**Kick-off: tethered survey float for large sewers**

An integrator is equipping one city's trunk sewers. The sewers stay in service, so nobody can walk them. The integrator needs a tethered, unpowered float that drifts or is hauled up to 1,000 m between manholes and measures the wall above water and the invert below it.

**Volume and cost.** Five a year. This is a premium product: a lost survey shift costs more than a better part.

**Sensors, chosen by the customer**
- Two lidars, 103.3 mm across, 71.7 high, 0.83 kg. Each has a 1/4-20 thread between two 4 mm dowel holes 88.9 apart.
- One profiling sonar, 50 across and 150 long, which must stay submerged.
- Two dome cameras, 128 across, three M4 on an 85 circle.
- Four lamps, 37 across and 80 long, two M3 19 apart.
- A tether receptacle with a 30 mm pilot and four M4 on a 44 circle.

**Site limits**
- The smallest manhole frames and pipes are 525 mm clear. Manhole bases are 1.5 m across, and the float must lie flat in one.
- It must float in 150 mm of water in the smallest pipe.
- Two people lower it: 30 kg at most, without tether.
- It carries 2 kg of extra sensors, which will change from job to job. It needs at least five spare power outlets and one spare data outlet.
- With that payload it rights itself from a 45° heel.
- Snagged tow: 3 kN proof load, ahead or astern, through a bridle with 600 mm legs.
- Raw sewage, IP67. Supply is 300 V DC down the tether, about 130 W.
- Opening the hull or shipping the float must not cost a lidar recalibration.

**Our shop.** We do sheet metal, welding and some milling. There is no money for moulds or press tools at this volume. Welding is by hand, so large assemblies come out a millimetre or so off.

The designer's answer:

**1. What the smallest pipe allows**

The hardest case is 150 mm of water in a 525 mm pipe. The float weighs about 24 kg, or 26 kg with payload, so it needs 26 litres of displacement. The other cases are 1,500 N on each of two tow points, a 1 m dip, and the payload on one side.

I choose a single hull 1,200 mm long. It has a 10° V bottom, chines 264 apart and sides flared 20° to a beam of 378. At 125 mm draught the immersed section is 33,700 mm². The mean length, less the sonar's notch, is about 805 mm: 33,700 × 805 = 27 litres. The keel then clears the invert by 25 mm, and the chines clear the pipe wall by about 11 mm.

The alternative is two 200 mm tubes with a 60 mm gap for the sonar. They draw only about 75 mm and resist roll better. But they come within 6 mm of the same wall. They also split the electronics between two sealed bays that open only at their ends, with sealed leads between them. One hull gives two large hatches and a flat deck. I accept less roll stiffness for that.

**2. Sonar in a notch**

Hung under a plain hull, the sonar would touch bottom: about 100 mm draught plus 50 mm of sonar uses all 150 mm. So a notch is cut up into the hull amidships, with its roof at z 135.
- The sonar's axis is at z 84, so its top at 109 is under water at 125 mm draught. The lowest clamp bolt head is 45 mm above the keel.
- The notch costs about 7 litres of buoyancy.
- Two slit collars hold the sonar. A dowel in the aft one enters the sonar's index notch and sets the scan's zero.
- The lead rises through a 22 × 2 tube welded through roof and deck. Its 18 mm bore passes the 15 mm plug. The tube ends at z 196, above the waterline, so the hull has no seal below the deck.

**3. Sheet aluminium, welded**

At five a year a moulded hull can't repay its mould. Hull, notch and deck are 5052-H32 sheet, 2.5 mm, laser-cut, bent and TIG-welded. Stainless at 1.5 mm weighs 1.8 times as much per area. On a hull weldment of roughly 9 kg (estimate) that adds 7 kg and breaks the 30 kg limit.

Hand welding moves things, so accuracy comes afterwards:
- The hatch frames are faced, grooved and tapped in the finished, straightened hull.
- The two camera mounts and the tether housing have 1 mm of room each side, slots and shims.
- Tray slots run fore and aft to suit their welded bearers.

**4. Keeping the water out**

Each hatch is 3 mm 6061-T6 on a milled frame. A 4 mm EPDM cord sits in a 3 mm groove, squeezed 25%. All 53 M4 screws stand outside the cord, in blind holes, so none of them needs a seal. At a 15 kPa test the fore hatch lifts with 486 × 306 × 0.015 = 2.2 kN, or 74 N on each of its 30 screws.

**5. Lidars that keep their calibration**

One lidar spins about the vertical and one about an axis to port. Both sit on one mast of 5 mm plate. A mast on a hatch would lose its alignment at every opening, so it stands on the deck between the hatches.

Its milled base bridges two welded pads. Dowels locate the base to the pads and the mast to the base. Each pair has one round hole and one slot, so the pitch may be off without binding. At the joint that is opened, between base and pads, the play is ±0.035 mm over 127 mm, or ±0.02°. Four M5 bolts aft of the lidars, open from above, release the mast with both lidars on it. The two mast sides are identical, which leaves a spare seat to starboard under a blank.

**6. Staying upright**

The sensors stand high on a narrow hull. Two stainless bars of 200 × 90 × 10, 1.4 kg each, lie on the fore bay's bottom and also level the trim. I estimate a metacentric height of 26 mm with payload and recovery from about 50°. Both are to be tested afloat.

**7. Tow loads into the hull**

Each corner has a 5 mm lug that hooks over the deck edge, with a knee inside the hull in line with it. Beside the bow lug's 12 mm hole the tension is 1,500 / (2 × 6.5 × 5) = 23 MPa. The bridle also pulls each bow lug inboard with about 400 N, so a gusset braces it. Three more holes below it allow a lower tow; the top one of them holds an eye bolt.

**8. Driven axes**

All motors are inside the bought sensors.

| Axis | Need | Rated |
|---|---|---|
| Lidar spin | 0.38 kg rotor, taken as a disc of 42 mm radius: about 2 s to 1,200 rpm at rated torque, without friction | 0.02 N m |
| Camera pan | at most 0.134 kg × 9.81 × 0.037 m = 0.05 N m | 0.1 N m |
| Camera tilt | at most 0.054 kg × 9.81 × 0.033 m = 0.02 N m | 0.06 N m |
| Sonar | under 0.01 N m of imbalance; oil drag is the supplier's | 0.03 N m |

**9. Changing payloads, power and leads**

- Channel rails 147 mm apart run along the fore hatch and the middle deck, with 5.5 mm holes every 30 mm.
- The aft hatch has seven spare power sockets and two data sockets. Connector codings keep 300 V, lamps and sonar apart. A flat on every stem stops it turning.
- Of 130 W, the sensors and lamps outside use 16 + 15 + 40 + 6 = 77 W. Most of the other 53 W leaves through trays and bearers into the wetted bottom.
- The aft hatch's leads form one loom, with at least 450 mm between its clamps. A 320 mm lanyard goes taut first.

**Making**

- Sheet pieces: laser and press brake, bend radius 2.5 mm or more.
- Frames, tether housing, mast base and sonar collars: milled 6061.
- Pads and ballast: sawn bar. Test-plug boss: turned.
- Bought: sensors, computer, switch, modem, converters, connectors, cord and fasteners. We make three small boards: fuses, lamp driver and sonar interface.

**Assembly and service**

1. Weld sides, bulkheads, end plates, notch and bearers.
2. Weld frames, mid rails and mast pads to the deck, then the deck to the hull. Add sonar tube and lugs.
3. Straighten the hull; machine frames and pads.
4. Fit ballast, grommets, inertial unit and leak probes; lower in both loaded trays.
5. Fit the sonar from below, its plug up the tube.
6. Close both hatches and pressure-test.
7. Set the mast on its dowels; add cameras, lamps and leads.

For service the aft hatch is turned half round and set down beside the hull, with its inside loom still connected.

**Check against the brief**

- 525 mm opening: met; the section fits a 465 mm circle. Afloat in a 525 mm pipe, the top lidar meets the crown once the water is about 190 mm deep; the mast must be lower if the integrator, still to be asked, surveys deeper water there.
- 1.5 m base: met; 1,293 × 378 has a diagonal of 1,347 mm.
- 150 mm of water: met by calculation at 125 mm with the payload centred. With all of it on one rail, the lower chine comes within a few millimetres of the wall, and closer if it sits near the bow, so clearance isn't shown there. The payload's permitted places are to be worked out, then tested.
- 30 kg: met on the 24 kg estimate; to be weighed.
- 2 kg payload: carried. On one rail it lists the float about 13° (estimate).
- 45° recovery: about 50° estimated; with the payload on one rail it may fall short of 45°. That is to be worked out and tested, and ballast added or the payload's places limited if it does.
- 3 kN tow: to be tested. The bow lug's hole sees 23 MPa, but the welds and the sideways bending need the proof pull, above all at the stern lugs, which have no gusset. Their welded strength must be calculated first, and gussets added if it falls short.
- IP67: to be tested.
- Raw sewage: not shown. Corrosion of the bare aluminium beside stainless screws, and the EPDM cord's life in grease, must be tested before release, and the hull coated or the cord changed to NBR if they fall short.
- Gas in a live sewer: missed. A spark 1,000 m in could still injure people at the manholes, so before release the float must get a gas detector, approved for explosive atmospheres, that cuts the 300 V at the surface well below the explosive limit and keeps it off until the float is back at a manhole tested free of gas. Still to be worked out are the detector's type and place, its supply, its signal to the surface, the alarm level and the time to cut-off, and then draught, list and 45° recovery with its mass. The model still lacks this detector and its cut-off.
- Sonar submerged: not shown; on the 24 kg estimate there is only 5 to 10 mm of water over its top when there is no payload. Draught and trim are to be recalculated from weighed parts, and ballast added if needed.
- 300 V, 130 W: met; 300 × 0.44 A = 132 W.
- 1,000 m run: to be tested, for the tether's voltage drop and the modem's link.
- Lidar calibration kept: provided for; repeatability to be tested.
- Spare outlets: met, seven and two. The power sockets share 0.5 A.
- Cost: not costed.

**Trade-offs I accept, and hazards still open**

- The float doesn't right itself from upside down. A sideways pull of about 27 N at the lugs (estimate) can capsize it with payload. It is always towed on the bridle, but that doesn't rule such a pull out, so this stays open: it needs lower tow points or more ballast.
- The hull is one compartment without foam; leak probes raise the alarm. Flooded, it sinks; whether it must have foam is a question to the integrator.
- Mast and side lidar overhang the aft end of the fore hatch. Three screws there need an L-key, and the mast comes off before the hatch can be lifted straight up.
- The mast pads mask three web holes on each mid rail, and the mid rails' tops are 6 mm lower than the fore rails'.
- It has no explosion protection. This is open, not accepted: it enters no live sewer without the gas cut-off above, and stretches that the sewer's operator classes as explosive zones stay barred to it.

design.py (build123d, millimetres) builds the pieces and their assembly, and ends with product, the parts list, where each made piece names the folder of its shop programs. Its other words: bodies: what moves as one, the first standing still; joins: how the copies of a body hold; joints: a tree, each at 0 in the pose drawn; cables: drawn only; order: each copy with the way it comes from, and how far; show: about six seconds of the product at work; yearly: how many are made in a year; spec: the ratings, loads, sizes and flows of such a product; drives: what moves each axis; tools: tool points with their payload; balances: it walks, flies, swims or balances. Part 1 of 4:

FILE: design.py
"""Tethered survey float for large sewers: a welded aluminium hull that carries two lidars, two dome cameras
four lamps and a profiling sonar. x runs aft from the deck's bow edge, y to starboard, z up from the keel."""

import math
from functools import cache

from build123d import *


def sin(degrees):
    return math.sin(math.radians(degrees))


def cos(degrees):
    return math.cos(math.radians(degrees))


def tan(degrees):
    return math.tan(math.radians(degrees))


def ring_of(radius, count, start=0):
    """Points evenly spaced on a circle."""
    return [(radius * cos(start + 360 * k / count), radius * sin(start + 360 * k / count)) for k in range(count)]


def corners_of(length, width, x=0, y=0):
    """The four corners of a rectangle about x, y."""
    return [(x + i * length / 2, y + j * width / 2) for i in (-1, 1) for j in (-1, 1)]


def row_of(count, pitch, middle=0):
    """Places evenly spaced along a line."""
    return [middle + (k - (count - 1) / 2) * pitch for k in range(count)]


ON = (Align.CENTER, Align.CENTER, Align.MIN)
UNDER = (Align.CENTER, Align.CENTER, Align.MAX)
SIDES = (-1, 1)  # port, starboard
AFT, FORWARD, PORT, STARBOARD, UP, DOWN = (1, 0, 0), (-1, 0, 0), (0, -1, 0), (0, 1, 0), (0, 0, 1), (0, 0, -1)

# ---------------------------------------------------------------- sheet and threads
SKIN, PLATE, BEND_R = 2.5, 5, 2.5
PITCH = {3: 0.5, 4: 0.7, 5: 0.8, 6: 1, 8: 1.25, 12: 1.5, 20: 1.5}
CLEAR = {3: 3.4, 4: 4.5, 5: 5.5, 6: 6.6}
CLINCH = {4: (5.4, 7.9), 5: (6.4, 8.7)}  # shank and body of a self-clinching nut
STANDOFF_D, STANDOFF_H = 4.2, 10
# What is bolted over or between welded pieces has 1 mm of room on each side, and slots for its screws. Slotted shims fill the room:
# 1 thick as drawn, and 0.5 to 2 as the weldment comes out
SHIM_T, SHIM_W, SHIM_TAB, SCREW_SLOT = 1, 12, 14, (8, 6)

# ---------------------------------------------------------------- hull
HULL_L, HULL_BEND_R = 1200, 6
DEADRISE, FLARE, RAKE = 10, 20, 35
CHINE_Y, GUNWALE_Z, GUNWALE_W = 132, 189.5, 10
SIDE_INSET, END_INSET = 4, 3  # from the deck's ends to the gunwale and to the end plate
CHINE_Z = CHINE_Y * tan(DEADRISE)
DECK_Z, DECK_W = GUNWALE_Z + SKIN, 356
CHINE_BEND, GUNWALE_BEND = 90 - FLARE - DEADRISE, 90 + FLARE
CHINE_RUN = (HULL_BEND_R + SKIN) * tan(CHINE_BEND / 2)
GUNWALE_RUN = (HULL_BEND_R + SKIN) * tan(GUNWALE_BEND / 2)
SIDE_TOP = (GUNWALE_Z - CHINE_Z) / cos(FLARE) - GUNWALE_RUN
BOTTOM_W = CHINE_Y / cos(DEADRISE) - CHINE_RUN - SKIN * tan(DEADRISE)
CURL_Y = CHINE_Y + (GUNWALE_Z - CHINE_Z) * tan(FLARE) - GUNWALE_RUN
SIDE = Plane((0, CHINE_Y, CHINE_Z), x_dir=AFT, z_dir=(0, -cos(FLARE), sin(FLARE)))
ROOF_Z, ROOF_X0, ROOF_X1, RAMP_LEAN, WALL_LEAN = 135, 640, 776, 38, 30
RIM_W, RIM_FOOT_Z, RIM_SETBACK = 21, 30, 5.5  # the notch's flanges lap the sides
RIM_PLAY, RIM_TOOTH, RIM_STEP = 0.15, 1, 0.3  # at the flanges' ends
FIT = 0.03  # between panels in the welding jig
BULKHEAD_X = (575, 760)
DUCT_Y, DUCT_Z, DUCT_D, DUCT_BORE = 70, 163.5, 34, 28
BEARER_X, BEARER_Z, BEARER_W, BEARER_FLANGE, BEARER_NUT = (190, 470, 891, 990), 36, 228, 24, (15, 95)
LIMBER_R, DECK_R = 6, 4  # drain notches in bearers and bulkheads, and the deck's stern corners
# Two bars on the fore bay's bottom give the float its stability and its level trim
BALLAST, BALLAST_X, BALLAST_GAP, BALLAST_HOLE_D = (200, 90, 10), 330, 6, 8.5
BALLAST_STUDS, BALLAST_STUD_L, STUD_FLANGE = (-70, 70), 20, (7.5, 0.8)

# ---------------------------------------------------------------- lugs
LUG_Y, LUG_R, LUG_FOOT, LUG_HEEL = 152, 12.5, 32, 15
SHACKLE_HOLE, SHACKLE_D = (-44, 216), 12
TRIM_HOLE, TRIM_D, TRIM_PITCH = (11, 136), 10, 24
TRIM_HOLES = [(TRIM_HOLE[0] - k * TRIM_PITCH * sin(RAKE + 3), TRIM_HOLE[1] + k * TRIM_PITCH * cos(RAKE + 3)) for k in range(3)]
GUSSET_L, EYE_SHANK = 41, 20
STERN_LUG = [(-22, 228), (-38, 196)]  # peak and tip, from the stern edge
STERN_HOLE, STERN_LUG_Z = (-19, 207), 160
KNEE_TOE = 18

# ---------------------------------------------------------------- hatches
HATCH_T, HATCH_W, HATCH_R, HATCH_EDGE = 3, 340, 35, 9
END_SCREWS, HATCH_HOLE_D, HATCH_SINK_D = (-114, -52, 52, 114), 5, 8.96
# The screws along each edge, from the hatch's middle. None lies under a camera, but the mast's toe and the side lidar overhang three of the fore hatch's
FORE_HATCH = dict(x=306, length=520, port=row_of(9, 50), starboard=row_of(9, 50), fore=(-114, -67, 67, 114), aft=END_SCREWS)
AFT_HATCH = dict(x=1000, length=324, port=row_of(6, 42), starboard=row_of(5, 39, -27), fore=END_SCREWS, aft=(-114, -52, 5, 62))
FRAME_INSET, SPIGOT_INSET, OPENING_INSET, SPIGOT_PLAY = 2, 4, 22, 0.2  # from the hatch's edge
FRAME_LEDGE, FRAME_T, FRAME_H, FRAME_BOSS_D, FRAME_THREAD = 3, 6, 12, 9, 8.1  # from the frame's top; 2.7 is left under each hole
CORD_D, GROOVE_INSET, GROOVE_W, GROOVE_H = 4, 14, 5.2, 3  # the cord is squeezed 25% and fills 81% of its groove
CORD_INSET = GROOVE_INSET + GROOVE_W - CORD_D / 2
FRAME_Z = DECK_Z + FRAME_LEDGE
HATCH_Z = FRAME_Z + HATCH_T

# ---------------------------------------------------------------- rails
RAIL_Y, RAIL_H, RAIL_W, RAIL_PITCH = 73.5, 36, 20.5, 30
RAIL_WEB_HOLE, RAIL_TOP_HOLE, RAIL_TOP_Z = 21.5, 13, HATCH_Z + RAIL_H
FORE_RAIL = dict(x=59, length=496, first=8, holes=17)
MID_RAIL = dict(x=572, length=260, first=17, holes=8)
FORE_HOLES = [FORE_RAIL["x"] + FORE_RAIL["first"] + k * RAIL_PITCH for k in range(FORE_RAIL["holes"])]

# ---------------------------------------------------------------- weld beads
# Their ripples, and the beads under the hull, inside it and most on the small weldments, are left undrawn
BEAD_W, BEAD_LAP, BEAD_CROWN, FILLET_LEG, FILLET_L = 4.5, 3, 0.8, 5, 30
TACK_LEG, TACK_X, TOE_BEAD_X = 3.5, -36, -47
STITCH_L, FORE_STITCHES, MID_STITCHES, INNER_STITCH = 40, (96, 316, 518), (604, 810), 408

# ---------------------------------------------------------------- mast and lidars
MAST_X, MAST_W, MAST_L, MAST_Z, MAST_H, SIDE_LIDAR_Z = 596, 122, 96, 245, 125, 316
MAST_WAIST, MAST_KNEE, MAST_TOE, TOE_ANGLE, TOE_BEND_R = 28, -30, -92, 16, 8
MAST_DRAIN, MAST_WEB_X = (-6, 9), 20
BLANK = (64, 102, 8)  # covers the spare lidar seat to starboard
MAST_BOLTS, MAST_DOWELS = corners_of(46, 92, x=15), [(8, s * 46) for s in SIDES]
BASE_X, BASE_L, BASE_R, BASE_W, BASE_T, BASE_WINDOW = 609, 72, 6, 140, 12, (56, 72, 6.5)
# The base stands on two runners, whose tails are bolted down aft of the lidars, open to a straight driver from above
MAST_PAD, MAST_PAD_X, MAST_PAD_SCREWS, MAST_PAD_THREAD, PAD_DOWEL_X, PAD_DOWEL_DEPTH = (86, 20, 20), 659, (9, 35), 14, 22, 6.5
MAST_PAD_Y, MAST_PAD_Z = RAIL_Y - MAST_PAD[1] / 2, DECK_Z + MAST_PAD[2]
BASE_H, RUNNER_W, TAIL_T, TAIL_R = MAST_Z - MAST_PAD_Z, BASE_W - 2 * MAST_PAD_Y, 12, 2
RUNNER_X0, RUNNER_X1 = (MAST_PAD_X + s * MAST_PAD[0] / 2 - BASE_X for s in (-1, 1))
TAIL_BOLTS = [(MAST_PAD_X + x - BASE_X, s * MAST_PAD_Y) for x in MAST_PAD_SCREWS for s in SIDES]
TAIL_DOWELS = [(MAST_PAD_X + PAD_DOWEL_X - BASE_X, s * MAST_PAD_Y) for s in SIDES]
BASE_BOLTS, BASE_DOWELS = ([(x + MAST_X - BASE_X, y) for x, y in points] for points in (MAST_BOLTS, MAST_DOWELS))
# Of each pair of dowels the port one enters a reamed hole, and the other a slot along their line, so their pitch may be 1 off
DOWEL_SLIP, DOWEL_SLOT_W, DOWEL_SLOT_RUN, DOWEL_SLOT_H, DOWEL_LEAD_IN = 4.02, 4.05, 2, 6, 0.4
# Puck lidar: a 1/4-20 UNC thread, 7.1 deep, between two dowel holes 88.9 apart and 5.6 deep
LIDAR_D, LIDAR_H, LIDAR_BAND, LIDAR_THREAD, LIDAR_DOWELS, DOWEL_D, DOWEL_L = 103.3, 71.7, (19.5, 57), 6.35, 88.9, 4, 10
LIDAR_THREAD_L, LIDAR_DOWEL_L, DOWEL_SEAT, LIDAR_WASHER = 7.1, 5.6, 3.97, (15.9, 7.1, 0, 1.3)
LIDAR_LEAD, LIDAR_BEARINGS = (66, 0, 10), (29, 41)

# ---------------------------------------------------------------- cameras and lamps
CAMERA_D, CAMERA_SEAM, CAMERA_SHOULDER, CAMERA_H, BUBBLE_R, CAMERA_CENTRE = 126, 10, 31, 44, 43, 42
CAMERA_SCREWS, CAMERA_HOLE, CAMERA_LEAD = ring_of(42.5, 3), 20, (0, 0, -12)  # three M4 on an 85 circle
COVER_SCREWS = ring_of(55, 3, 100)
FRONT_DIP, REAR_LEAN = 4, 15
FRONT_CAMERA = Plane((76, 0, 265), x_dir=(-sin(FRONT_DIP), 0, cos(FRONT_DIP)), z_dir=(-cos(FRONT_DIP), 0, -sin(FRONT_DIP)))
REAR_CAMERA = Plane((1087, 104, 252), x_dir=(cos(REAR_LEAN), 0, -sin(REAR_LEAN)), z_dir=(sin(REAR_LEAN), 0, cos(REAR_LEAN)))
BRACKET_TOP, BRACKET_LOW, BRACKET_LIP, BRACKET_RELIEF = 62, 57, 9, 3
BRACKET_HALF = RAIL_Y - SHIM_T - SKIN - BEND_R
BRACKET_TAIL = [(168, 208), (168, 236)]
BRACKET_BOLTS = FORE_HOLES[2:4]
STAND_W, STAND_FORE, STAND_AFT = 96, 62, 54
STAND_LEG = [(1045, 233), (1040, 202), (1134, 202)]
STAND_PAD, STAND_PAD_R, STAND_SCREWS = (80, 12, 20), 1.5, (-30, 30)
LAMP_D, LAMP_BODY_D, LAMP_SEAT, LAMP_SCREWS, LAMP_GLAND = 37, 32, 19, (-9.5, 9.5), (48, 9)  # two M3, 19 apart
LAMP_CAP_SCREWS = ring_of(16.8, 4, 45)
LAMP_X, LAMP_PLATE_Y, LAMP_Z = FORE_HOLES[2], 112, (276, 249)
LAMP_PLATE, LAMP_SHEET = dict(top=26, root=56, z=284), 3
LAMP_BOLTS, LAMP_FOOT = (0, RAIL_PITCH), (-12, 40)

# ---------------------------------------------------------------- aft hatch fittings
HOUSING_X, HOUSING_L, HOUSING_W, HOUSING_Z, HOUSING_CHAMFER = 918, 103, 60, 232, 15
HOUSING_SCREWS, HOUSING_SCREW_Z, HOUSING_SCREW_DEPTH, HOUSING_LEAD_IN = (18, 78), -20, 11, 1
HOUSING_BORE_D, HOUSING_BORE_L, HOUSING_GLAND = 30, 36, (77, 5)
HOUSING_POCKET, HOUSING_POCKET_X, HOUSING_POCKET_H = (59, 44, 8.5), 33.5, 46  # lightens it from below
# The receptacle's flange: a 30 mm pilot and four M4 on a 44 circle, under its cap
RECEPTACLE_L, RECEPTACLE_NOSE, RECEPTACLE_PILOT_L, RECEPTACLE_GRIP = 36, (33, 14), 8, 12
RECEPTACLE_SCREWS, RECEPTACLE_THREAD = ring_of(22, 4, 45), 9.1
CHEEK_X, CHEEK_L, CHEEK_H, CHEEK_NOSE = 875, 170, 28.5, (22, 13)
PORT_HOLE_D, STEM_L, SEAL_GROOVE = 12.2, 14, 1.15  # connector stems M12 x 1.5, couplings M12 x 1 and M8 x 1
STEM_FLAT, PORT_FLAT = 5.1, 5.2  # from the axis: a flat on each stem and in each hole keeps the connector from turning
SPARE_PORTS = [(872 + 40 * k, y, 0) for y, count in ((-70, 4), (-116, 5)) for k in range(count)]  # x, y, heading
NETWORK_PORTS = 2
PORT_ROW_X, PORT_ROW_Y, PORT_PITCH, PORT_CORNER_X = 911, 134, 38, 877  # leaves room for fingers on both sides of each coupling
PORT_ROW = [(PORT_ROW_X + k * PORT_PITCH, PORT_ROW_Y, 270) for k in range(4)]
LIVE_PORTS = [(890, 0, 180), (1122, 88, 0), *PORT_ROW[:3], (PORT_CORNER_X, PORT_ROW_Y - PORT_PITCH, 220), (PORT_CORNER_X, PORT_ROW_Y, 180), PORT_ROW[3]]
FRONT, REAR, TOP_LIDAR, SIDE_LIDAR, LAMP_1, LAMP_2, SONAR_LINE, TETHER = range(len(LIVE_PORTS))
ELBOW_W, ELBOW_Z, POWER_ELBOW_Z, ELBOW_NOSE, PLUG_L = 18, 13, 22, (11, 19), 36
GLAND_SEAL, TETHER_LEAD_D = (18, 12.1, 0, 1.5), 5
PLUG_DEPTH = ELBOW_NOSE[1] - ELBOW_NOSE[0]
TEST_PLUG, BAROMETER = (1068, -48), (1106, -52, 0)  # both stand clear of the tether plug's way
BOSS_D, BOSS_H, BOSS_THREAD, BOSS_CHAMFER = 36, 12, 20, 1

# ---------------------------------------------------------------- sonar
SONAR_X, SONAR_Z, SONAR_D, SONAR_L, SONAR_CAP_L = 770, 84, 50, 110, 40
SONAR_INDEX, SONAR_INDEX_X = (4.05, 4.5), 8  # width and depth of the notch that marks the scan's zero, in the solid aft end
CLAMP_X, CLAMP_L, CLAMP_T, CLAMP_H, CLAMP_R, CLAMP_BOLTS = (685, SONAR_X - SONAR_INDEX_X), 80, 12, 62, 3, (-33, 33)
CLAMP_BORE, CLAMP_SLIT = SONAR_D + 0.1, 4
SONAR_PAD = (CLAMP_T, CLAMP_L, ROOF_Z - SONAR_Z - CLAMP_H / 2)
# The trunk comes down over the sonar's cable entry, so that none of the lead lies in the flow.
TRUNK, TRUNK_D, TRUNK_WALL, TRUNK_PROUD, TRUNK_GAP, TRUNK_HOLE_D = (723, 0), 22, 2, 4, 4, 22.2
TRUNK_TOP = DECK_Z + TRUNK_PROUD
TRUNK_L = TRUNK_TOP - SONAR_Z - SONAR_D / 2 - TRUNK_GAP
SONAR_LEAD, SONAR_LEAD_D, BUSH_FLANGE, BUSH_L, BUSH_SQUEEZE = (34, 0, SONAR_X - TRUNK[0]), 5, 3, 12, 0.6
LEAD_CLAMP, LEAD_CLAMP_X = dict(bore=SONAR_LEAD_D, screw=5, width=12), MID_RAIL["x"] + MID_RAIL["first"] + 4 * RAIL_PITCH

# ---------------------------------------------------------------- trays and electronics
TRAY_T, TRAY_W, TRAY_LIP, BOARD_T, BOARD_HOLE_D, BOARD_EDGE = 2, 228, 14, 1.6, 3.2, 4.5
TRAY_Z, BOARD_Z = BEARER_Z + TRAY_T, BEARER_Z + STANDOFF_H
FORE_TRAY, AFT_TRAY = dict(x=340, length=380), dict(x=962, length=200)
TRAY_SCREWS = [(x + BEARER_NUT[0], s * BEARER_NUT[1]) for x in BEARER_X for s in SIDES]
EARTH_STUD, TERMINAL_T, TERMINAL_L = (1035, 95), 0.8, 16
EARTH_TAB, EARTH_TAB_X, EARTH_TAB_Z, EARTH_TAB_Y, EARTH_TAB_SCREWS = (40, 26), 1020, 70, -2, (-10, 10)
# size: length and width; at: centres on the trays; sockets: from the centre
COMPUTER = dict(size=(110, 150), at=[(230, 0)], height=42,
                sockets={name: (42, 18 * k - 45) for k, name in enumerate(["12 V", "barometer", "lamps", "switch", "sonar", "inertial"])})
MAIN_CONVERTER = dict(size=(112, 76), at=[(1000, -44)], height=28,
                      sockets={"300 V": (46, 0), "low converter": (-46, -14), "lamps": (-46, 0), "sonar": (-46, 14)})
LOW_CONVERTER = dict(size=(64, 76), at=[(904, -44)], height=20, sockets={"24 V": (10, -14), "12 V": (-20, 10)})
LINE_FUSE = dict(size=(70, 18), at=[(952, 95)], height=18, sockets={"in": (-16, 0), "out": (16, 0)}, screws=(-30, 30))
SWITCH = dict(size=(56, 160), at=[(340, 0)], sockets={**{k: (8, 17 * k - 59.5) for k in range(8)}, "12 V": (-16, 0)})
INTERFACE = dict(size=(52, 52), at=[(416, y) for y in (-40, 40)], sockets={"lidar": (14, 0), "network": (-10, -9), "12 V": (-10, 9)})
MODEM = dict(size=(54, 76), at=[(1034, 42)], height=22,
             sockets={"tether": (18, 14), "300 V": (18, -14), "network": (-18, 12), "12 V": (-18, -12)})
FUSE_WAYS = ["computer", "switch", "top lidar", "side lidar", "front camera", "rear camera", "modem", "spare"]
FUSE_BOARD = dict(size=(116, 70), at=[(924, 42)], sockets={"12 V": (0, -24), **{name: (11 * k - 38.5, 24) for k, name in enumerate(FUSE_WAYS)}})
LAMP_DRIVER = dict(size=(70, 70), at=[(488, -42)], sockets={"24 V": (-22, -18), "dimming": (-22, 18), "port": (22, -14), "starboard": (22, 14)})
SONAR_BOARD = dict(size=(70, 70), at=[(488, 42)],
                   sockets={"24 V": (-24, -18), "computer": (-18, 24), "sonar": (22, -18), "fore leak": (24, 2), "aft leak": (24, 18)})
MODULE_EAR, SOCKET_H = 12, 12
INERTIAL_Z, INERTIAL_SCREWS = 125, (-27, 27)
PROBE_X, PROBE_Y, DESICCANTS = (142, 864), 20, [(165, 0), (1075, 20)]
# The aft hatch's leads are one loom, clamped on the stern plate and under the hatch, with a loop of 450 or more between the clamps. A lanyard of 320
# hangs on the same two studs and is taut first, wherever the hatch is; it lets the hatch be turned half round and set down beside the starboard side.
LOOM_CLAMP, LOOM_STUD_L, CLAMP_WALL, CLAMP_FOOT, CLAMP_ROOM = dict(bore=19, screw=6, width=15), 12, 2, 1.6, 9
STERN_STUD, HATCH_STUD = (95, 120), (1085, 80)  # y and z; x and y
LOOM_GATHER_X, LOOM_BEND_R, LOOM_LOOP_Y = 1040, 28, -112
LANYARD_D, LANYARD_EYE_T, LANYARD_EYE_L = 2, 2, 28
CLIPS = [(410, HATCH_Z), (535, HATCH_Z), (620, DECK_Z)]
TIES, TIE_BORE = [(300, 250, 18), (336, 229, 30)], 10  # x, z and the dip of the leads in each


# ================================================================ helpers
def at(origin, z_dir=UP, x_dir=None):
    """A place whose z axis points along z_dir."""
    return Plane(origin, x_dir=x_dir, z_dir=z_dir).location


def rake_x(z):
    """The bow plate's outer face."""
    return END_INSET + (GUNWALE_Z - z) * tan(RAKE)


def ramp_x(z):
    return ROOF_X0 - (ROOF_Z - z) * tan(RAMP_LEAN)


def wall_x(z):
    return ROOF_X1 + (ROOF_Z - z) * tan(WALL_LEAN)


def profile(plane, points):
    """A sketch of straight lines; a point's third number rounds that corner."""
    with BuildSketch() as sketch:
        Polygon(*[p[:2] for p in points], align=None)
        for p in points:
            if len(p) > 2:
                fillet(sketch.vertices().sort_by_distance((*p[:2], 0))[0], p[2])
    return plane * sketch.sketch


def panel(plane, points, t):
    """A flat of sheet that lies on the plane."""
    with BuildPart() as flat:
        extrude(profile(plane, points), amount=t, dir=plane.z_dir)
    return flat.part


def bend(plane, a, b, angle, t=SKIN, r=BEND_R):
    """The bend on the edge a-b of a flat that lies on the plane, left of that edge, and the plane of the flange
    beyond it, whose x runs from b back to a."""
    a, b, up = plane.from_local_coords(a), plane.from_local_coords(b), plane.z_dir
    hinge = Axis(b + up * (t + r), a - b)
    corner = Solid.revolve(Face(Wire.make_polygon([a, b, b + up * t, a + up * t])), angle, hinge)
    turned = up.rotate(Axis((0, 0, 0), a - b), angle)
    return corner, Plane(hinge.position - turned * (t + r), x_dir=a - b, z_dir=turned)


def flange(plane, a, b, angle, width, t=SKIN, r=BEND_R):
    """A bend with a plain strip beyond it."""
    corner, beyond = bend(plane, a, b, angle, t, r)
    length = math.dist(a, b)
    return [corner, panel(beyond, [(0, 0), (length, 0), (length, width), (0, width)], t)]


def on_plane(plane, point):
    local = plane.to_local_coords(Vector(point))
    return local.X, local.Y


def both_sides(half):
    """An outline that is symmetric about its second axis, from its right half."""
    return half + [(-p[0], *p[1:]) for p in reversed(half) if p[0]]


def turned(points):
    """A solid of revolution about z from (radius, z) points."""
    with BuildPart() as part:
        revolve(profile(Plane.XZ, points), axis=Axis.Z)
    return part.part


def tube(outer, inner, z0, z1):
    return turned([(inner / 2, z0), (outer / 2, z0), (outer / 2, z1), (inner / 2, z1)])


def hexagon(flats, z0, z1):
    with BuildPart() as part:
        with BuildSketch(Plane.XY.offset(z0)):
            RegularPolygon(flats / 2, 6, major_radius=False)
        extrude(amount=z1 - z0)
    return part.part


def drilled_depth(d, thread):
    return thread + 1.5 * PITCH[d] + 0.1


@cache
def blind_thread(d, thread, point=118):
    """The room of a blind tapped hole, down from z = 0; point is the drill's angle."""
    core, depth = (d - PITCH[d]) / 2, drilled_depth(d, thread)
    return turned([(0, 0), (d / 2, 0), (d / 2, -thread), (core, -thread), (core, -depth), (0, -depth - core * tan(90 - point / 2))])


def inner_y(z):
    """The side's inner face."""
    return CHINE_Y + (z - CHINE_Z) * tan(FLARE) - (SKIN + FIT) / cos(FLARE)


def hull_section(floor_z=None, lift=0):
    """The right half of the hull's inside as (y, z), from the keel or from a floor up to the deck; the top is lowered by lift."""
    centre = (CHINE_Y + CHINE_RUN * sin(FLARE) - (HULL_BEND_R + SKIN) * cos(FLARE), CHINE_Z + CHINE_RUN * cos(FLARE) + (HULL_BEND_R + SKIN) * sin(FLARE))
    r, curl_z, lip_y = HULL_BEND_R - FIT, GUNWALE_Z - SKIN - HULL_BEND_R, CURL_Y - GUNWALE_W - 0.3
    chine = [(centre[0] + r * cos(a), centre[1] + r * sin(a)) for a in (DEADRISE - 90, -FLARE - CHINE_BEND / 2, -FLARE)]
    low = [(chine[2][0] + (floor_z - chine[2][1]) * tan(FLARE), floor_z)] if floor_z else [(0, (SKIN + FIT) / cos(DEADRISE)), *chine]
    curl = [(CURL_Y + r * cos(a), curl_z + r * sin(a) - (lift if a > 0 else 0)) for a in (-FLARE, 20, 55, 90)]
    return low + curl + [(lip_y, curl[-1][1]), (lip_y, GUNWALE_Z - lift)]


def hatch_screws(hatch):
    """Screw centres about the hatch's middle: along the sides, across the ends and in the corners."""
    x, y, r = hatch["length"] / 2 - HATCH_EDGE, HATCH_W / 2 - HATCH_EDGE, HATCH_R - HATCH_EDGE
    sides = [(along, s * y) for s, edge in zip(SIDES, ("port", "starboard")) for along in hatch[edge]]
    ends = [(s * x, across) for s, edge in ((-1, "fore"), (1, "aft")) for across in hatch[edge]]
    return sides + ends + corners_of(2 * (x - r + r * cos(45)), 2 * (y - r + r * sin(45)))


def hatch_outline(hatch, inset=0):
    with BuildSketch() as sketch:
        RectangleRounded(hatch["length"] - 2 * inset, HATCH_W - 2 * inset, HATCH_R - inset)
    return sketch.sketch


def hatch_band(hatch, outer, inner):
    """The ring between two insets from the hatch's edge."""
    with BuildSketch() as sketch:
        add(hatch_outline(hatch, outer))
        add(hatch_outline(hatch, inner), mode=Mode.SUBTRACT)
    return sketch.sketch


def board_holes(board, x=0, y=0):
    return corners_of(board["size"][0] - 2 * BOARD_EDGE, board["size"][1] - 2 * BOARD_EDGE, x, y)


def module_holes(module, x=0, y=0):
    return corners_of(module["size"][0] - 2 * MODULE_EAR, module["size"][1] - MODULE_EAR, x, y)


FORE_BOARDS, AFT_BOARDS = (SWITCH, INTERFACE, LAMP_DRIVER, SONAR_BOARD), (FUSE_BOARD,)
FORE_STANDOFFS, AFT_STANDOFFS = ([p for b in boards for c in b["at"] for p in board_holes(b, *c)] for boards in (FORE_BOARDS, AFT_BOARDS))
FORE_NUTS, AFT_NUTS = ([p for m in modules for p in module_holes(m, *m["at"][0])] for modules in ((COMPUTER,), (MAIN_CONVERTER, LOW_CONVERTER, MODEM)))
AFT_NUTS += [(x + dx, y) for x, y in LINE_FUSE["at"] for dx in LINE_FUSE["screws"]]
RAMP = Plane((ROOF_X0, 0, ROOF_Z), x_dir=PORT, z_dir=(-cos(RAMP_LEAN), 0, sin(RAMP_LEAN)))
ROOF = Plane((ROOF_X0, 0, ROOF_Z), x_dir=PORT, z_dir=UP)
WALL = Plane((ROOF_X1, 0, ROOF_Z), x_dir=STARBOARD, z_dir=(cos(WALL_LEAN), 0, sin(WALL_LEAN)))
NOTCH_PLATES = [(RAMP, (ramp_x(RIM_FOOT_Z), RIM_FOOT_Z), (ROOF_X0, ROOF_Z)), (ROOF, (ROOF_X0, ROOF_Z), (ROOF_X1, ROOF_Z)),
                (WALL, (ROOF_X1, ROOF_Z), (wall_x(RIM_FOOT_Z), RIM_FOOT_Z))]
ACROSS = Plane.XZ.offset(-PLATE / 2)  # a plate that stands fore and aft, about y = 0


# ================================================================ hull
def rim_line(plane, *ends, depth=None):
    """Where a notch plate's flat ends and its flange starts to bend, or a line at another depth under the side's face."""
    depth = depth or BEND_R - (BEND_R + SKIN) * plane.z_dir.dot(SIDE.z_dir) - FIT
    return [(x, CHINE_Y + ((z - CHINE_Z) * sin(FLARE) - depth) / cos(FLARE), z) for x, z in ends]


def rim_seat(plate):
    """The side's cut-out for one notch plate: it clears the bend, and closes it at both ends."""
    a, b = (Vector(on_plane(SIDE, p)) for p in rim_line(*plate))
    along = (b - a).normalized()
    up = Vector(-along.Y, along.X)
    a, b = a - along * RIM_PLAY, b + along * RIM_PLAY
    return [tuple(p)[:2] for p in (a + up * RIM_TOOTH, a + up * RIM_SETBACK, b + up * RIM_SETBACK, b + up * RIM_TOOTH)]


@cache
def make_starboard_side():
    """One side with its gunwale and its half of the bottom, fore and aft of the notch."""
    bow, drop = SIDE_INSET + (SIDE_TOP - CHINE_RUN) * cos(FLARE) * tan(RAKE), BOTTOM_W * sin(DEADRISE)
    notch = [p for plate in NOTCH_PLATES for p in rim_seat(plate)]
    ramp, wall = (foot_x(hull_section()[1][1]) for foot_x in (ramp_x, wall_x))
    gunwale = [(HULL_L - SIDE_INSET, SIDE_TOP), (SIDE_INSET, SIDE_TOP)]
    with BuildPart() as side:
        add(panel(SIDE, [(bow, CHINE_RUN), (ramp, CHINE_RUN), *notch, (wall, CHINE_RUN), (HULL_L - bow, CHINE_RUN), *gunwale], SKIN))
        add(flange(SIDE, *gunwale, GUNWALE_BEND, GUNWALE_W, r=HULL_BEND_R))
        for x0, x1, lean0, lean1 in ((bow, ramp, RAKE, RAMP_LEAN), (wall, HULL_L - bow, WALL_LEAN, RAKE)):
            chine, bottom = bend(SIDE, (x0, CHINE_RUN), (x1, CHINE_RUN), CHINE_BEND, r=HULL_BEND_R)
            add([chine, panel(bottom, [(0, 0), (x1 - x0, 0), (x1 - x0 - drop * tan(lean0), BOTTOM_W), (drop * tan(lean1), BOTTOM_W)], SKIN)])
    return side.part


def make_port_side():
    with BuildPart() as side:
        add(mirror_of(make_starboard_side()))
    return side.part


def mirror_of(shape, plane=Plane.XZ):
    return shape.mirror(plane)


def make_end_plate():
    """Bow and stern plate alike."""
    with BuildPart() as plate:
        add(panel(Plane.XY, both_sides([(y, z / cos(RAKE)) for y, z in hull_section(lift=SKIN * sin(RAKE))]), SKIN))
    return plate.part


def rim_bend(plane, fore, aft):
    """The starboard edge of a notch plate's flat, and the angle of the flange on it."""
    return *[on_plane(plane, p) for p in rim_line(plane, aft, fore)], math.degrees(math.acos(plane.z_dir.dot(SIDE.z_dir)))


def notch_plate(plane, fore, aft, foot_x=None):
    """A plate across the notch between two (x, z) points, with a flange that laps each side; its foot meets the bottom in an open corner."""
    *edge, angle = rim_bend(plane, fore, aft)
    half = sorted(edge, key=lambda p: p[1])
    if foot_x:
        (keel, *chine), step_z = hull_section()[:4], RIM_FOOT_Z + RIM_STEP
        foot = [(foot_x(keel[1]), *keel), *[(foot_x(chine[0][1]), *p) for p in chine], *rim_line(plane, (foot_x(step_z), step_z), depth=SKIN + FIT)]
        half = [on_plane(plane, p) for p in foot] + half
    rim = flange(plane, *edge, angle, RIM_W)
    with BuildPart() as plate:
        add(panel(plane, both_sides([(round(u, 9), v) for u, v in half]), SKIN))
        add(rim + [mirror_of(s) for s in rim])
    return plate.part


def make_notch_ramp():
    return notch_plate(*NOTCH_PLATES[0], ramp_x)


def make_notch_roof():
    with BuildPart() as roof:
        add(notch_plate(*NOTCH_PLATES[1]))
        with Locations((*TRUNK, ROOF_Z)):
            Hole(TRUNK_HOLE_D / 2, 2 * SKIN)
    return roof.part


def make_notch_wall():
    return notch_plate(*NOTCH_PLATES[2], wall_x)


def make_sonar_trunk():
    """Welded through the notch's roof and the deck: the sonar's lead and plug pass up it, so no seal lies below the deck"""
    with BuildPart() as trunk:
        Cylinder(TRUNK_D / 2, TRUNK_L, align=UNDER)
        Hole(TRUNK_D / 2 - TRUNK_WALL)
    return trunk.part


def bulkhead(floor_z, nuts=()):
    with BuildPart() as plate:
        add(panel(Plane.YZ, both_sides(hull_section(floor_z)), SKIN))
        with BuildSketch(Plane.YZ):
            with Locations([(s * DUCT_Y, DUCT_Z) for s in SIDES]):
                Circle(DUCT_D / 2)
            with Locations((0, floor_z)):
                Circle(LIMBER_R)
            for y in nuts:
                with Locations((y, INERTIAL_Z)):
                    Circle(CLINCH[4][0] / 2)
        extrude(amount=SKIN, mode=Mode.SUBTRACT)
    return plate.part


def make_fore_bulkhead():
    """Stands on the ramp, props and holds down the deck under the mast, and carries the inertial unit"""
    return bulkhead(ROOF_Z - (ROOF_X0 - BULKHEAD_X[0] - SKIN) / tan(RAMP_LEAN) + SKIN / sin(RAMP_LEAN), INERTIAL_SCREWS)


def make_aft_bulkhead():
    """Stands on the notch's roof and holds down the deck, so that pressure in the hull doesn't pull on the trunk"""
    return bulkhead(ROOF_Z + SKIN)


def make_bearer():
    """Stiffens the bottom, carries a tray and leads its heat into the water"""
    keel, top, half = (SKIN + FIT) / cos(DEADRISE), BEARER_Z - SKIN - BEND_R, BEARER_W / 2
    with BuildPart() as bearer:
        add(panel(Plane.YZ, both_sides([(0, keel), (half, keel + half * tan(DEADRISE)), (half, top)]), SKIN))
        add(flange(Plane.YZ, (half, top), (-half, top), 90, BEARER_FLANGE - SKIN - BEND_R))
        with Locations([(BEARER_NUT[0], s * BEARER_NUT[1], BEARER_Z) for s in SIDES]):
            Hole(CLINCH[5][0] / 2, SKIN)
        with Locations(at((0, 0, keel), AFT)):
            Hole(LIMBER_R, 2 * SKIN)
    return bearer.part


def make_ballast_bar():
    """Stainless, which leaves the compass alone; it is bedded on barrier paste"""
    with BuildPart() as bar:
        Box(*BALLAST, align=ON)
        with Locations([(x, 0) for x in BALLAST_STUDS]):
            Hole(BALLAST_HOLE_D / 2)
    return bar.part


def make_earth_tab():
    """Welded to the starboard side, with a screw for the tether's earth core and one for the tray's bond"""
    with BuildPart() as tab:
        Box(*EARTH_TAB, PLATE, align=UNDER)
        with Locations([(x, EARTH_TAB_Y) for x in EARTH_TAB_SCREWS]):
            Hole(4 / 2)
    return tab.part


def make_deck():
    with BuildPart() as deck:
        with BuildSketch():
            with Locations((HULL_L / 2, 0)):
                Rectangle(HULL_L, DECK_W)
            fillet(vertices().group_by(Axis.X)[-1], DECK_R)
            for hatch in (FORE_HATCH, AFT_HATCH):
                with Locations((hatch["x"], 0)):
                    add(hatch_outline(hatch, SPIGOT_INSET - SPIGOT_PLAY), mode=Mode.SUBTRACT)
            with Locations(TRUNK):
                Circle(TRUNK_HOLE_D / 2, mode=Mode.SUBTRACT)
        extrude(amount=SKIN)
    return deck.part


def hatch_frame(hatch):
    """Drops into the deck's opening up to its ledge, and is seal-welded round it from above. Its top, its groove and its
    flat-bottomed threads are cut in the welded and straightened hull"""
    with BuildPart() as frame:
        extrude(hatch_band(hatch, FRAME_INSET, OPENING_INSET), amount=-FRAME_LEDGE)
        extrude(hatch_band(hatch, SPIGOT_INSET, OPENING_INSET), amount=-FRAME_T)
        with Locations(hatch_screws(hatch)):
            Cylinder(FRAME_BOSS_D / 2, FRAME_H, align=UNDER)
            add(blind_thread(4, FRAME_THREAD, 180), mode=Mode.SUBTRACT)
        extrude(hatch_band(hatch, GROOVE_INSET, GROOVE_INSET + GROOVE_W), amount=-GROOVE_H, mode=Mode.SUBTRACT)
    return frame.part


def make_fore_frame():
    return hatch_frame(FORE_HATCH)


def make_aft_frame():
    return hatch_frame(AFT_HATCH)


def lug_slot(low_z, foot):
    """The edge of a lug that lies against the end plate and hooks over the deck."""
    return [(rake_x(low_z) - FIT, low_z), (END_INSET - FIT, GUNWALE_Z), (0, GUNWALE_Z), (0, DECK_Z), (foot, DECK_Z)]


def make_bow_lug():
    """A shackle hole for lifting, and three holes that set the height of the tow."""
    low_z = TRIM_HOLE[1] - LUG_R
    with BuildPart() as lug:
        with BuildSketch(ACROSS):
            with BuildLine():
                edge = Polyline(*lug_slot(low_z, LUG_FOOT), (LUG_FOOT, DECK_Z + LUG_HEEL))
                front = math.degrees(math.atan2(SHACKLE_HOLE[1] - TRIM_HOLE[1], SHACKLE_HOLE[0] - TRIM_HOLE[0])) + 90
                nose = CenterArc(SHACKLE_HOLE, LUG_R, 75, front - 75)
                chin = CenterArc(TRIM_HOLE, LUG_R, front, 270 - front)
                for a, b in ((edge @ 1, nose @ 0), (nose @ 1, chin @ 0), (chin @ 1, edge @ 0)):
                    Line(a, b)
            make_face()
            with Locations(SHACKLE_HOLE):
                Circle(SHACKLE_D / 2, mode=Mode.SUBTRACT)
            with Locations(TRIM_HOLES):
                Circle(TRIM_D / 2, mode=Mode.SUBTRACT)
        extrude(amount=PLATE)
    return lug.part


def make_lug_knee():
    """Inside the hull, in line with a lug: it takes the tow's moment down to the side, so the end plate isn't bent"""
    foot_z = CHINE_Z + (LUG_Y + PLATE - inner_y(CHINE_Z)) / tan(FLARE)
    top, foot = (rake_x(z) + (SKIN + FIT) / cos(RAKE) for z in (GUNWALE_Z, foot_z))
    with BuildPart() as knee:
        add(panel(ACROSS, [(top, GUNWALE_Z), (foot, foot_z), (foot + KNEE_TOE, foot_z), (LUG_FOOT, GUNWALE_Z)], PLATE))
    return knee.part


def make_gusset():
    with BuildPart() as gusset:
        add(panel(Plane.XY, [(0, 0), (0, DECK_W / 2 - LUG_Y - PLATE), (-GUSSET_L, 2), (-GUSSET_L, 0)], SKIN))
    return gusset.part


def make_stern_lug():
    peak, tip = STERN_LUG
    with BuildPart() as lug:
        add(panel(ACROSS, [*lug_slot(STERN_LUG_Z, LUG_FOOT), (LUG_FOOT, DECK_Z + LUG_HEEL), (*peak, 4), (*tip, 4),
                           (rake_x(STERN_LUG_Z) - 8, STERN_LUG_Z)], PLATE))
        with Locations(ACROSS):
            with Locations(STERN_HOLE):
                Hole(TRIM_D / 2)
    return lug.part


# ================================================================ weld beads
def lap_section(plane):
    """A bead on the edge of a sheet that laps another: the origin lies in the root, and x points away from the edge."""
    with BuildSketch(plane) as section:
        with BuildLine():
            faces = Polyline((-BEAD_LAP, SKIN), (0, SKIN), (0, 0), (BEAD_W, 0))
            ThreePointArc(faces @ 1, (BEAD_CROWN, SKIN + BEAD_CROWN), faces @ 0)
        make_face()
    return section.sketch


def lap_weld(length):
    with BuildPart() as bead:
        extrude(lap_section(Plane.YZ), amount=length / 2, both=True)
    return bead.part


def fillet_section(leg):
    with BuildSketch(Plane.YZ) as section:
        with BuildLine():
            legs = Polyline((0, leg), (0, 0), (leg, 0))
            RadiusArc(legs @ 1, legs @ 0, -1.5 * leg)
        make_face()
    return section.sketch


def make_fillet_weld():
    with BuildPart() as bead:
        extrude(fillet_section(FILLET_LEG), amount=FILLET_L / 2, both=True)
    return bead.part


def make_heel_weld():
    """Carries a lug's two fillets round its heel."""
    with BuildPart() as bead:
        extrude(fillet_section(FILLET_LEG), amount=PLATE / 2, both=True)
        for s in (-1, 1):
            revolve(Pos(s * PLATE / 2, 0) * fillet_section(FILLET_LEG), Axis((s * PLATE / 2, 0, 0), (0, 0, -s)), 90)
    return bead.part


def make_tack_weld():
    """Closes the tip of a gusset."""
    with BuildPart() as bead:
        revolve(Rot(0, 0, -90) * fillet_section(TACK_LEG), Axis.Z, 180)
    return bead.part


@cache
def make_starboard_notch_weld():
    """Runs along the three flanges, fills the two gaps between them, and runs out round at both ends."""
    roots, edges = [], []
    for plate in NOTCH_PLATES:
        a, b, angle = rim_bend(*plate)
        beyond = bend(plate[0], a, b, angle)[1]
        for line, v in ((roots, 0), (edges, RIM_W)):
            line += [beyond.from_local_coords((u, v, SKIN)) for u in (0, math.dist(a, b))]
    outward = (edges[0] - roots[0]).normalized()
    with BuildPart() as bead:
        with BuildLine() as seam:
            Polyline(*edges)
        sweep(lap_section(Plane(edges[0], x_dir=outward, z_dir=outward.cross(-SIDE.z_dir))), seam.line, transition=Transition.RIGHT)
        for k in (1, 3):
            extrude(Face(Wire.make_polygon([roots[k], edges[k], edges[k + 1], roots[k + 1]])), amount=SKIN, dir=-SIDE.z_dir)
        for end, root, s in ((edges[0], roots[0], 1), (edges[-1], roots[-1], -1)):
            out = (end - root).normalized()
            plane = Plane(end, x_dir=out, z_dir=out.cross(-SIDE.z_dir))
            crater = profile(plane, [(0, 0), (BEAD_W - 0.5, 0), (BEAD_W - 2, SKIN, 2), (0, SKIN)])
            revolve(crater, Axis(end, s * SIDE.z_dir), 180)
    return bead.part


def make_port_notch_weld():
    with BuildPart() as bead:
        add(mirror_of(make_starboard_notch_weld()))
    return bead.part


def frame_weld(hatch):
    """Lies under the hatch's edge"""
    y = HATCH_W / 2 - FRAME_INSET
    with BuildPart() as bead:
        sweep(profile(Plane.YZ, [(y, 0), (y + SKIN, 0), (y, SKIN)]), hatch_outline(hatch, FRAME_INSET).wire())
    return bead.part


# ================================================================ hatches and rails
def gasket(hatch):
    """A ring of round cord, spliced 1% short: it hugs its groove's inner wall, and stays there with the hatch off"""
    with BuildPart() as seal:
        with BuildSketch(Plane.YZ):
            with Locations((HATCH_W / 2 - CORD_INSET, 0)):
                Circle(CORD_D / 2)
        sweep(path=hatch_outline(hatch, CORD_INSET).wire())
    return seal.part


def make_fore_gasket():
    return gasket(FORE_HATCH)


def make_aft_gasket():
    return gasket(AFT_HATCH)


def hatch_plate(hatch):
    with BuildPart() as plate:
        extrude(hatch_outline(hatch), amount=-HATCH_T)
        with Locations(hatch_screws(hatch)):
            CounterSinkHole(HATCH_HOLE_D / 2, HATCH_SINK_D / 2, HATCH_T, counter_sink_angle=90)
    return plate.part


def make_fore_hatch():
    return hatch_plate(FORE_HATCH)


def make_aft_hatch():
    with BuildSketch() as port:
        Circle(PORT_HOLE_D / 2)
        split(bisect_by=Plane.YZ.offset(-PORT_FLAT))
    with BuildPart() as plate:
        add(hatch_plate(AFT_HATCH))
        with BuildSketch():
            with Locations((-AFT_HATCH["x"], 0)):
                with Locations([Location((x, y), heading) for x, y, heading in (*SPARE_PORTS, *LIVE_PORTS, BAROMETER)]):
                    add(port.sketch)
                with Locations(TEST_PLUG):
                    Circle(BOSS_THREAD / 2 + 0.2)
        extrude(amount=-HATCH_T, mode=Mode.SUBTRACT)
    return plate.part


def rail(sizes):
    """A channel with its web's outer face on y = 0 and its flanges toward +y."""
    holes = [sizes["first"] + k * RAIL_PITCH for k in range(sizes["holes"])]
    with BuildPart() as channel:
        with BuildSketch(Plane.YZ):
            with Locations((RAIL_W, RAIL_H / 2)):
                RectangleRounded(2 * RAIL_W, RAIL_H, BEND_R + SKIN)
                RectangleRounded(2 * (RAIL_W - SKIN), RAIL_H - 2 * SKIN, BEND_R, mode=Mode.SUBTRACT)
                Rectangle(RAIL_W, RAIL_H, align=(Align.MIN, Align.CENTER), mode=Mode.SUBTRACT)
        extrude(amount=sizes["length"])
        with Locations([at((x, 0, RAIL_WEB_HOLE), PORT) for x in holes] + [at((x, RAIL_TOP_HOLE, RAIL_H)) for x in holes]):
            Hole(CLEAR[5] / 2, SKIN)
    return channel.part


def make_fore_rail():
    return rail(FORE_RAIL)


@cache
def make_starboard_mid_rail():
    return rail(MID_RAIL)


def make_port_mid_rail():
    with BuildPart() as channel:
        add(mirror_of(make_starboard_mid_rail()))
    return channel.part


# ================================================================ mast
def lidar_seat():
    """Holes for a lidar whose lead points along +x."""
    with BuildSketch() as seat:
        Circle(CLEAR[6] / 2)
        with GridLocations(0, LIDAR_DOWELS, 1, 2):
            Circle(DOWEL_SEAT / 2)
    return seat.sketch


def make_mast_side():
    half, toe_z = MAST_L / 2, (MAST_KNEE - MAST_TOE) * tan(TOE_ANGLE)
    neck = [(half, MAST_H), (half, MAST_H - 9), (MAST_WAIST, MAST_H - 34, 20)]
    with BuildPart() as side:
        add(panel(ACROSS, [(MAST_KNEE, 0, 10), (half, 0), (half, 26, 10), (MAST_WAIST, 60, 20), *neck[::-1], *[(-p[0], *p[1:]) for p in neck],
                           (-MAST_WAIST, 64, 20), (MAST_TOE, toe_z + 10, 2), (MAST_TOE, toe_z)], PLATE))
        with BuildSketch(ACROSS):
            with Locations((0, SIDE_LIDAR_Z - MAST_Z)):
                add(lidar_seat())
            with Locations(MAST_DRAIN):
                Circle(2.5)
        extrude(amount=PLATE, mode=Mode.SUBTRACT)
    return side.part


def make_mast_top():
    with BuildPart() as top:
        with BuildSketch():
            Rectangle(MAST_L, MAST_W - 2 * PLATE)
            add(lidar_seat(), mode=Mode.SUBTRACT)
        extrude(amount=-PLATE)
    return top.part


def make_mast_web():
    """Stands across the mast, between its floor and its top."""
    with BuildPart() as web:
        Box(SKIN, MAST_W - 2 * PLATE, MAST_H - 2 * PLATE, align=(Align.MIN, Align.CENTER, Align.MIN))
    return web.part


def make_mast_floor():
    half, run = MAST_W / 2 - PLATE, (TOE_BEND_R + PLATE) * tan(TOE_ANGLE / 2)
    knee = [(MAST_KNEE + run, half), (MAST_KNEE + run, -half)]
    with BuildPart() as floor:
        add(panel(Plane.XY, [*knee, (MAST_L / 2, -half), (MAST_L / 2, half)], PLATE))
        add(flange(Plane.XY, *knee, TOE_ANGLE, (MAST_KNEE - MAST_TOE) / cos(TOE_ANGLE) - run, PLATE, TOE_BEND_R))
        with Locations(MAST_BOLTS):
            Hole(CLEAR[5] / 2)
        with Locations(MAST_DOWELS):
            Hole(DOWEL_SEAT / 2)
    return floor.part


def make_seat_blank():
    with BuildPart() as blank:
        with BuildSketch():
            RectangleRounded(*BLANK[:2], 8)
        extrude(amount=BLANK[2])
        Hole(6 / 2)
        with GridLocations(0, LIDAR_DOWELS, 1, 2):
            Hole(CLEAR[4] / 2)
    return blank.part

def dowel_pair(points):
    """The room of a reamed hole and of a slot, each with its lead-in, down from z = 0."""
    (hole, slot), r, half, lead = points, DOWEL_SLIP / 2, DOWEL_SLOT_W / 2, DOWEL_LEAD_IN
    flank = [(half + lead, 0), (half, -lead), (half, -DOWEL_SLOT_H), (0, -DOWEL_SLOT_H)]
    with BuildPart() as room:
        with Locations(hole):
            add(turned([(0, 0), (r + lead, 0), (r, -lead), (r, -BASE_T), (0, -BASE_T)]))
        with Locations(slot):
            with GridLocations(0, DOWEL_SLOT_RUN, 1, 2):
                add(turned([(0, 0), *flank]))
            add(panel(Plane.XZ.offset(-DOWEL_SLOT_RUN / 2), both_sides(flank), DOWEL_SLOT_RUN))
    return room.part


def make_mast_base():
    """Bridges its two pads, and the leads pass under it. It is dowelled to them and to the mast, so the mast comes off
    with both lidars on it and keeps their calibration."""
    half, under = BASE_L / 2, BASE_H - BASE_T
    side = [(-half, BASE_H), (-half, under), (RUNNER_X0, under), (RUNNER_X0, 0), (RUNNER_X1, 0), (RUNNER_X1, TAIL_T), (half, TAIL_T, TAIL_R), (half, BASE_H)]
    with BuildPart() as base:
        extrude(profile(Plane.XZ, side), amount=BASE_W / 2, both=True)
        ends = base.edges().filter_by(Axis.Z).group_by(Axis.X)
        fillet(ends[0] + ends[-1], BASE_R)
        Box(2 * RUNNER_X1, BASE_W - 2 * RUNNER_W, under, align=ON, mode=Mode.SUBTRACT)
        with BuildSketch():
            RectangleRounded(*BASE_WINDOW)
        extrude(amount=BASE_H, mode=Mode.SUBTRACT)
        with Locations(BASE_BOLTS + TAIL_BOLTS):
            Hole(CLEAR[5] / 2)
        add([Pos(0, 0, BASE_H) * dowel_pair(BASE_DOWELS), mirror_of(dowel_pair(TAIL_DOWELS), Plane.XY)], mode=Mode.SUBTRACT)
    return base.part


def make_mast_pad():
    """Welded to the deck and to a rail's web, so that no screw pierces the hull"""
    r = DOWEL_SEAT / 2
    with BuildPart() as pad:
        Box(*MAST_PAD, align=UNDER)
        with Locations([(x, 0) for x in MAST_PAD_SCREWS]):
            add(blind_thread(5, MAST_PAD_THREAD), mode=Mode.SUBTRACT)
        with Locations((PAD_DOWEL_X, 0)):
            add(turned([(0, 0), (r, 0), (r, -PAD_DOWEL_DEPTH), (0, -PAD_DOWEL_DEPTH - r / tan(59))]), mode=Mode.SUBTRACT)
    return pad.part


# ================================================================ brackets
def camera_seat():
    with BuildSketch() as seat:
        Circle(CAMERA_HOLE / 2)
        with Locations(CAMERA_SCREWS):
            Circle(CLEAR[4] / 2)
    return seat.sketch


def camera_mount(camera, points, edge, cheek, holes, lip=None):
    """A face for a camera with a cheek folded back on each side, built about the camera's base. The face's y
    is mirrored, as it is drawn from behind; cheek and holes are (x, z) on the float."""
    face = Plane((0, 0, 0), x_dir=camera.x_dir, z_dir=-camera.z_dir)
    corner, beyond = bend(face, *edge, 90)
    flat = lambda x, z, *r: (*on_plane(beyond, Vector(x, 0, z) - camera.origin), *r)
    with BuildPart() as one:
        add([corner, panel(beyond, [(0, 0), (math.dist(*edge), 0), *[flat(*p) for p in cheek]], SKIN)])
        with BuildSketch(beyond):
            for x, z in holes:
                (u, v), (u1, v1) = flat(x, z), flat(x + 1, z)
                with Locations((u, v)):
                    SlotOverall(*SCREW_SLOT, rotation=math.degrees(math.atan2(v1 - v, u1 - u)))
        extrude(amount=SKIN, mode=Mode.SUBTRACT)
    with BuildPart() as mount:
        add([panel(face, points, SKIN), one.part, mirror_of(one.part)])
        if lip:
            add(flange(face, *lip, 90, BRACKET_LIP))
        extrude(face * camera_seat(), amount=SKIN, mode=Mode.SUBTRACT)
    return mount.part


@cache
def make_camera_bracket():
    half, top, relief = BRACKET_HALF, BRACKET_TOP, BRACKET_RELIEF
    edge, lip = [(-BRACKET_LOW, -half), (top - relief, -half)], [(top, relief - half), (top, half - relief)]
    peak = [FRONT_CAMERA.from_local_coords((top + SKIN + BEND_R, 0, -depth)) for depth in (14, 9)]
    return camera_mount(FRONT_CAMERA, [*edge, *lip, (top - relief, half), (-BRACKET_LOW, half)], edge,
                        [*[(*p, 3) for p in BRACKET_TAIL], *[(p.X, p.Z) for p in peak]], [(x, HATCH_Z + RAIL_WEB_HOLE) for x in BRACKET_BOLTS], lip)


@cache
def make_starboard_corner_weld():
    """Closes the corner between the camera bracket's lip and its cheek."""
    size = BRACKET_RELIEF + BEND_R + SKIN
    with BuildPart() as corner:
        Box(size, size, BEND_R + SKIN + BRACKET_LIP, align=(Align.MIN, Align.MIN, Align.MAX))
        front = corner.faces().sort_by(Axis.Z)[-1].edges()
        fillet([front.sort_by(Axis.X)[-1], front.sort_by(Axis.Y)[-1]], BEND_R + SKIN)
    face = Plane((0, 0, 0), x_dir=FRONT_CAMERA.x_dir, z_dir=FRONT_CAMERA.z_dir)
    with BuildPart() as bead:
        add(face * Pos(BRACKET_TOP - BRACKET_RELIEF, BRACKET_HALF - BRACKET_RELIEF) * corner.part)
        add(make_camera_bracket(), mode=Mode.SUBTRACT)
    return bead.part


def make_port_corner_weld():
    with BuildPart() as bead:
        add(mirror_of(make_starboard_corner_weld()))
    return bead.part


def make_camera_stand():
    half = STAND_W / 2 - SKIN - BEND_R
    edge = [(-STAND_FORE, -half), (STAND_AFT, -half)]
    return camera_mount(REAR_CAMERA, [*edge, (STAND_AFT, half), (-STAND_FORE, half)], edge, [(*p, r) for p, r in zip(STAND_LEG, (15, 3, 3))],
                        [(REAR_CAMERA.origin.X + x, HATCH_Z + STAND_PAD[2] / 2) for x in STAND_SCREWS])


def make_stand_pad():
    """Welded to the aft hatch; the bar's round edges lead the stand on"""
    with BuildPart() as pad:
        Box(*STAND_PAD)
        fillet(pad.edges().filter_by(Axis.X), STAND_PAD_R)
        with Locations([at((x, 0, 0), STARBOARD) for x in STAND_SCREWS]):
            Hole(5 / 2)
    return pad.part


@cache
def make_starboard_lamp_bracket():
    """Stands on a rail with one lamp on each face; the origin is under the upright's outer face."""
    root, top, t = LAMP_PLATE["root"] / 2, LAMP_PLATE["top"] / 2, LAMP_SHEET
    run, (fore, aft) = 2 * t, LAMP_FOOT
    reach = LAMP_PLATE_Y + t - RAIL_Y - 2 - run
    foot = [(root, 0), (-root, 0), (-root, 10), (fore, reach, 3), (aft, reach, 3), (aft, 14, 3), (root, 8)]
    with BuildPart() as bracket:
        add(panel(Plane.XZ, both_sides([(root, run), (top, LAMP_PLATE["z"] - RAIL_TOP_Z, 3)]), t))
        corner, sole = bend(Plane.XZ, (-root, run), (root, run), 90, t, t)
        add([corner, panel(sole, [(root - p[0], *p[1:]) for p in foot], t)])
        with Locations([at((x, 0, z - RAIL_TOP_Z), STARBOARD) for x in LAMP_SCREWS for z in LAMP_Z]):
            Hole(CLEAR[3] / 2, t)
        with Locations([(x, RAIL_Y + RAIL_TOP_HOLE - LAMP_PLATE_Y - t, t) for x in LAMP_BOLTS]):
            Hole(CLEAR[5] / 2, t)
    return bracket.part


def make_port_lamp_bracket():
    with BuildPart() as bracket:
        add(mirror_of(make_starboard_lamp_bracket()))
    return bracket.part


CHEEK_SLOTS = [(HOUSING_X + x - CHEEK_X, HOUSING_Z + HOUSING_SCREW_Z - HATCH_Z) for x in HOUSING_SCREWS]


def make_tether_cheek():
    plane = Plane.XZ.offset(-SKIN / 2)
    with BuildPart() as cheek:
        add(panel(plane, [(0, 0), (CHEEK_L, 0), (CHEEK_L, CHEEK_H, 5), (CHEEK_NOSE[0], CHEEK_H, 20), (0, CHEEK_NOSE[1], 3)], SKIN))
        with BuildSketch(plane):
            with Locations(CHEEK_SLOTS):
                SlotOverall(*SCREW_SLOT)
            with Locations(Vector(CHEEK_SLOTS[0]) - (RAIL_PITCH, 0)):
                Circle(CLEAR[5] / 2)
        extrude(amount=SKIN, mode=Mode.SUBTRACT)
    return cheek.part


def make_tether_housing():
    """The tether's receptacle goes straight into its aft end, and the lead comes out through a gland to starboard."""
    half = HOUSING_W / 2
    with BuildPart() as housing:
        Box(HOUSING_L, HOUSING_W, HOUSING_W, align=(Align.MIN, Align.CENTER, Align.CENTER))
        chamfer(housing.edges().filter_by(Axis.X).group_by(Axis.Z)[-1], HOUSING_CHAMFER)
        chamfer(housing.edges().filter_by(Axis.X).group_by(Axis.Z)[0], HOUSING_LEAD_IN)
        with Locations(at((HOUSING_L, 0, 0), AFT)):
            Cylinder(HOUSING_BORE_D / 2, HOUSING_BORE_L, align=UNDER, mode=Mode.SUBTRACT)
            with Locations(RECEPTACLE_SCREWS):
                add(blind_thread(4, RECEPTACLE_THREAD), mode=Mode.SUBTRACT)
        with BuildSketch(Plane.XY.offset(-half)):
            with Locations((HOUSING_POCKET_X, 0)):
                RectangleRounded(*HOUSING_POCKET)
        extrude(amount=HOUSING_POCKET_H, mode=Mode.SUBTRACT)
        with Locations(at((HOUSING_GLAND[0], half, HOUSING_GLAND[1]), STARBOARD)):
            Cylinder(12 / 2, half, align=UNDER, mode=Mode.SUBTRACT)
        with Locations([at((x, s * half, HOUSING_SCREW_Z), (0, s, 0)) for x in HOUSING_SCREWS for s in SIDES]):
            add(blind_thread(5, HOUSING_SCREW_DEPTH), mode=Mode.SUBTRACT)
    return housing.part


def make_plug_boss():
    """Welded under the aft hatch for the test plug"""
    with BuildPart() as boss:
        Cylinder(BOSS_D / 2, BOSS_H, align=UNDER)
        chamfer(boss.edges().filter_by(GeomType.CIRCLE).sort_by(Axis.Z)[0], BOSS_CHAMFER)
        Hole(BOSS_THREAD / 2)
    return boss.part


def make_sonar_pad():
    """Welded under the notch's roof"""
    with BuildPart() as pad:
        Box(*SONAR_PAD, align=UNDER)
        with Locations([(0, y) for y in CLAMP_BOLTS]):
            Hole(6 / 2)
    return pad.part
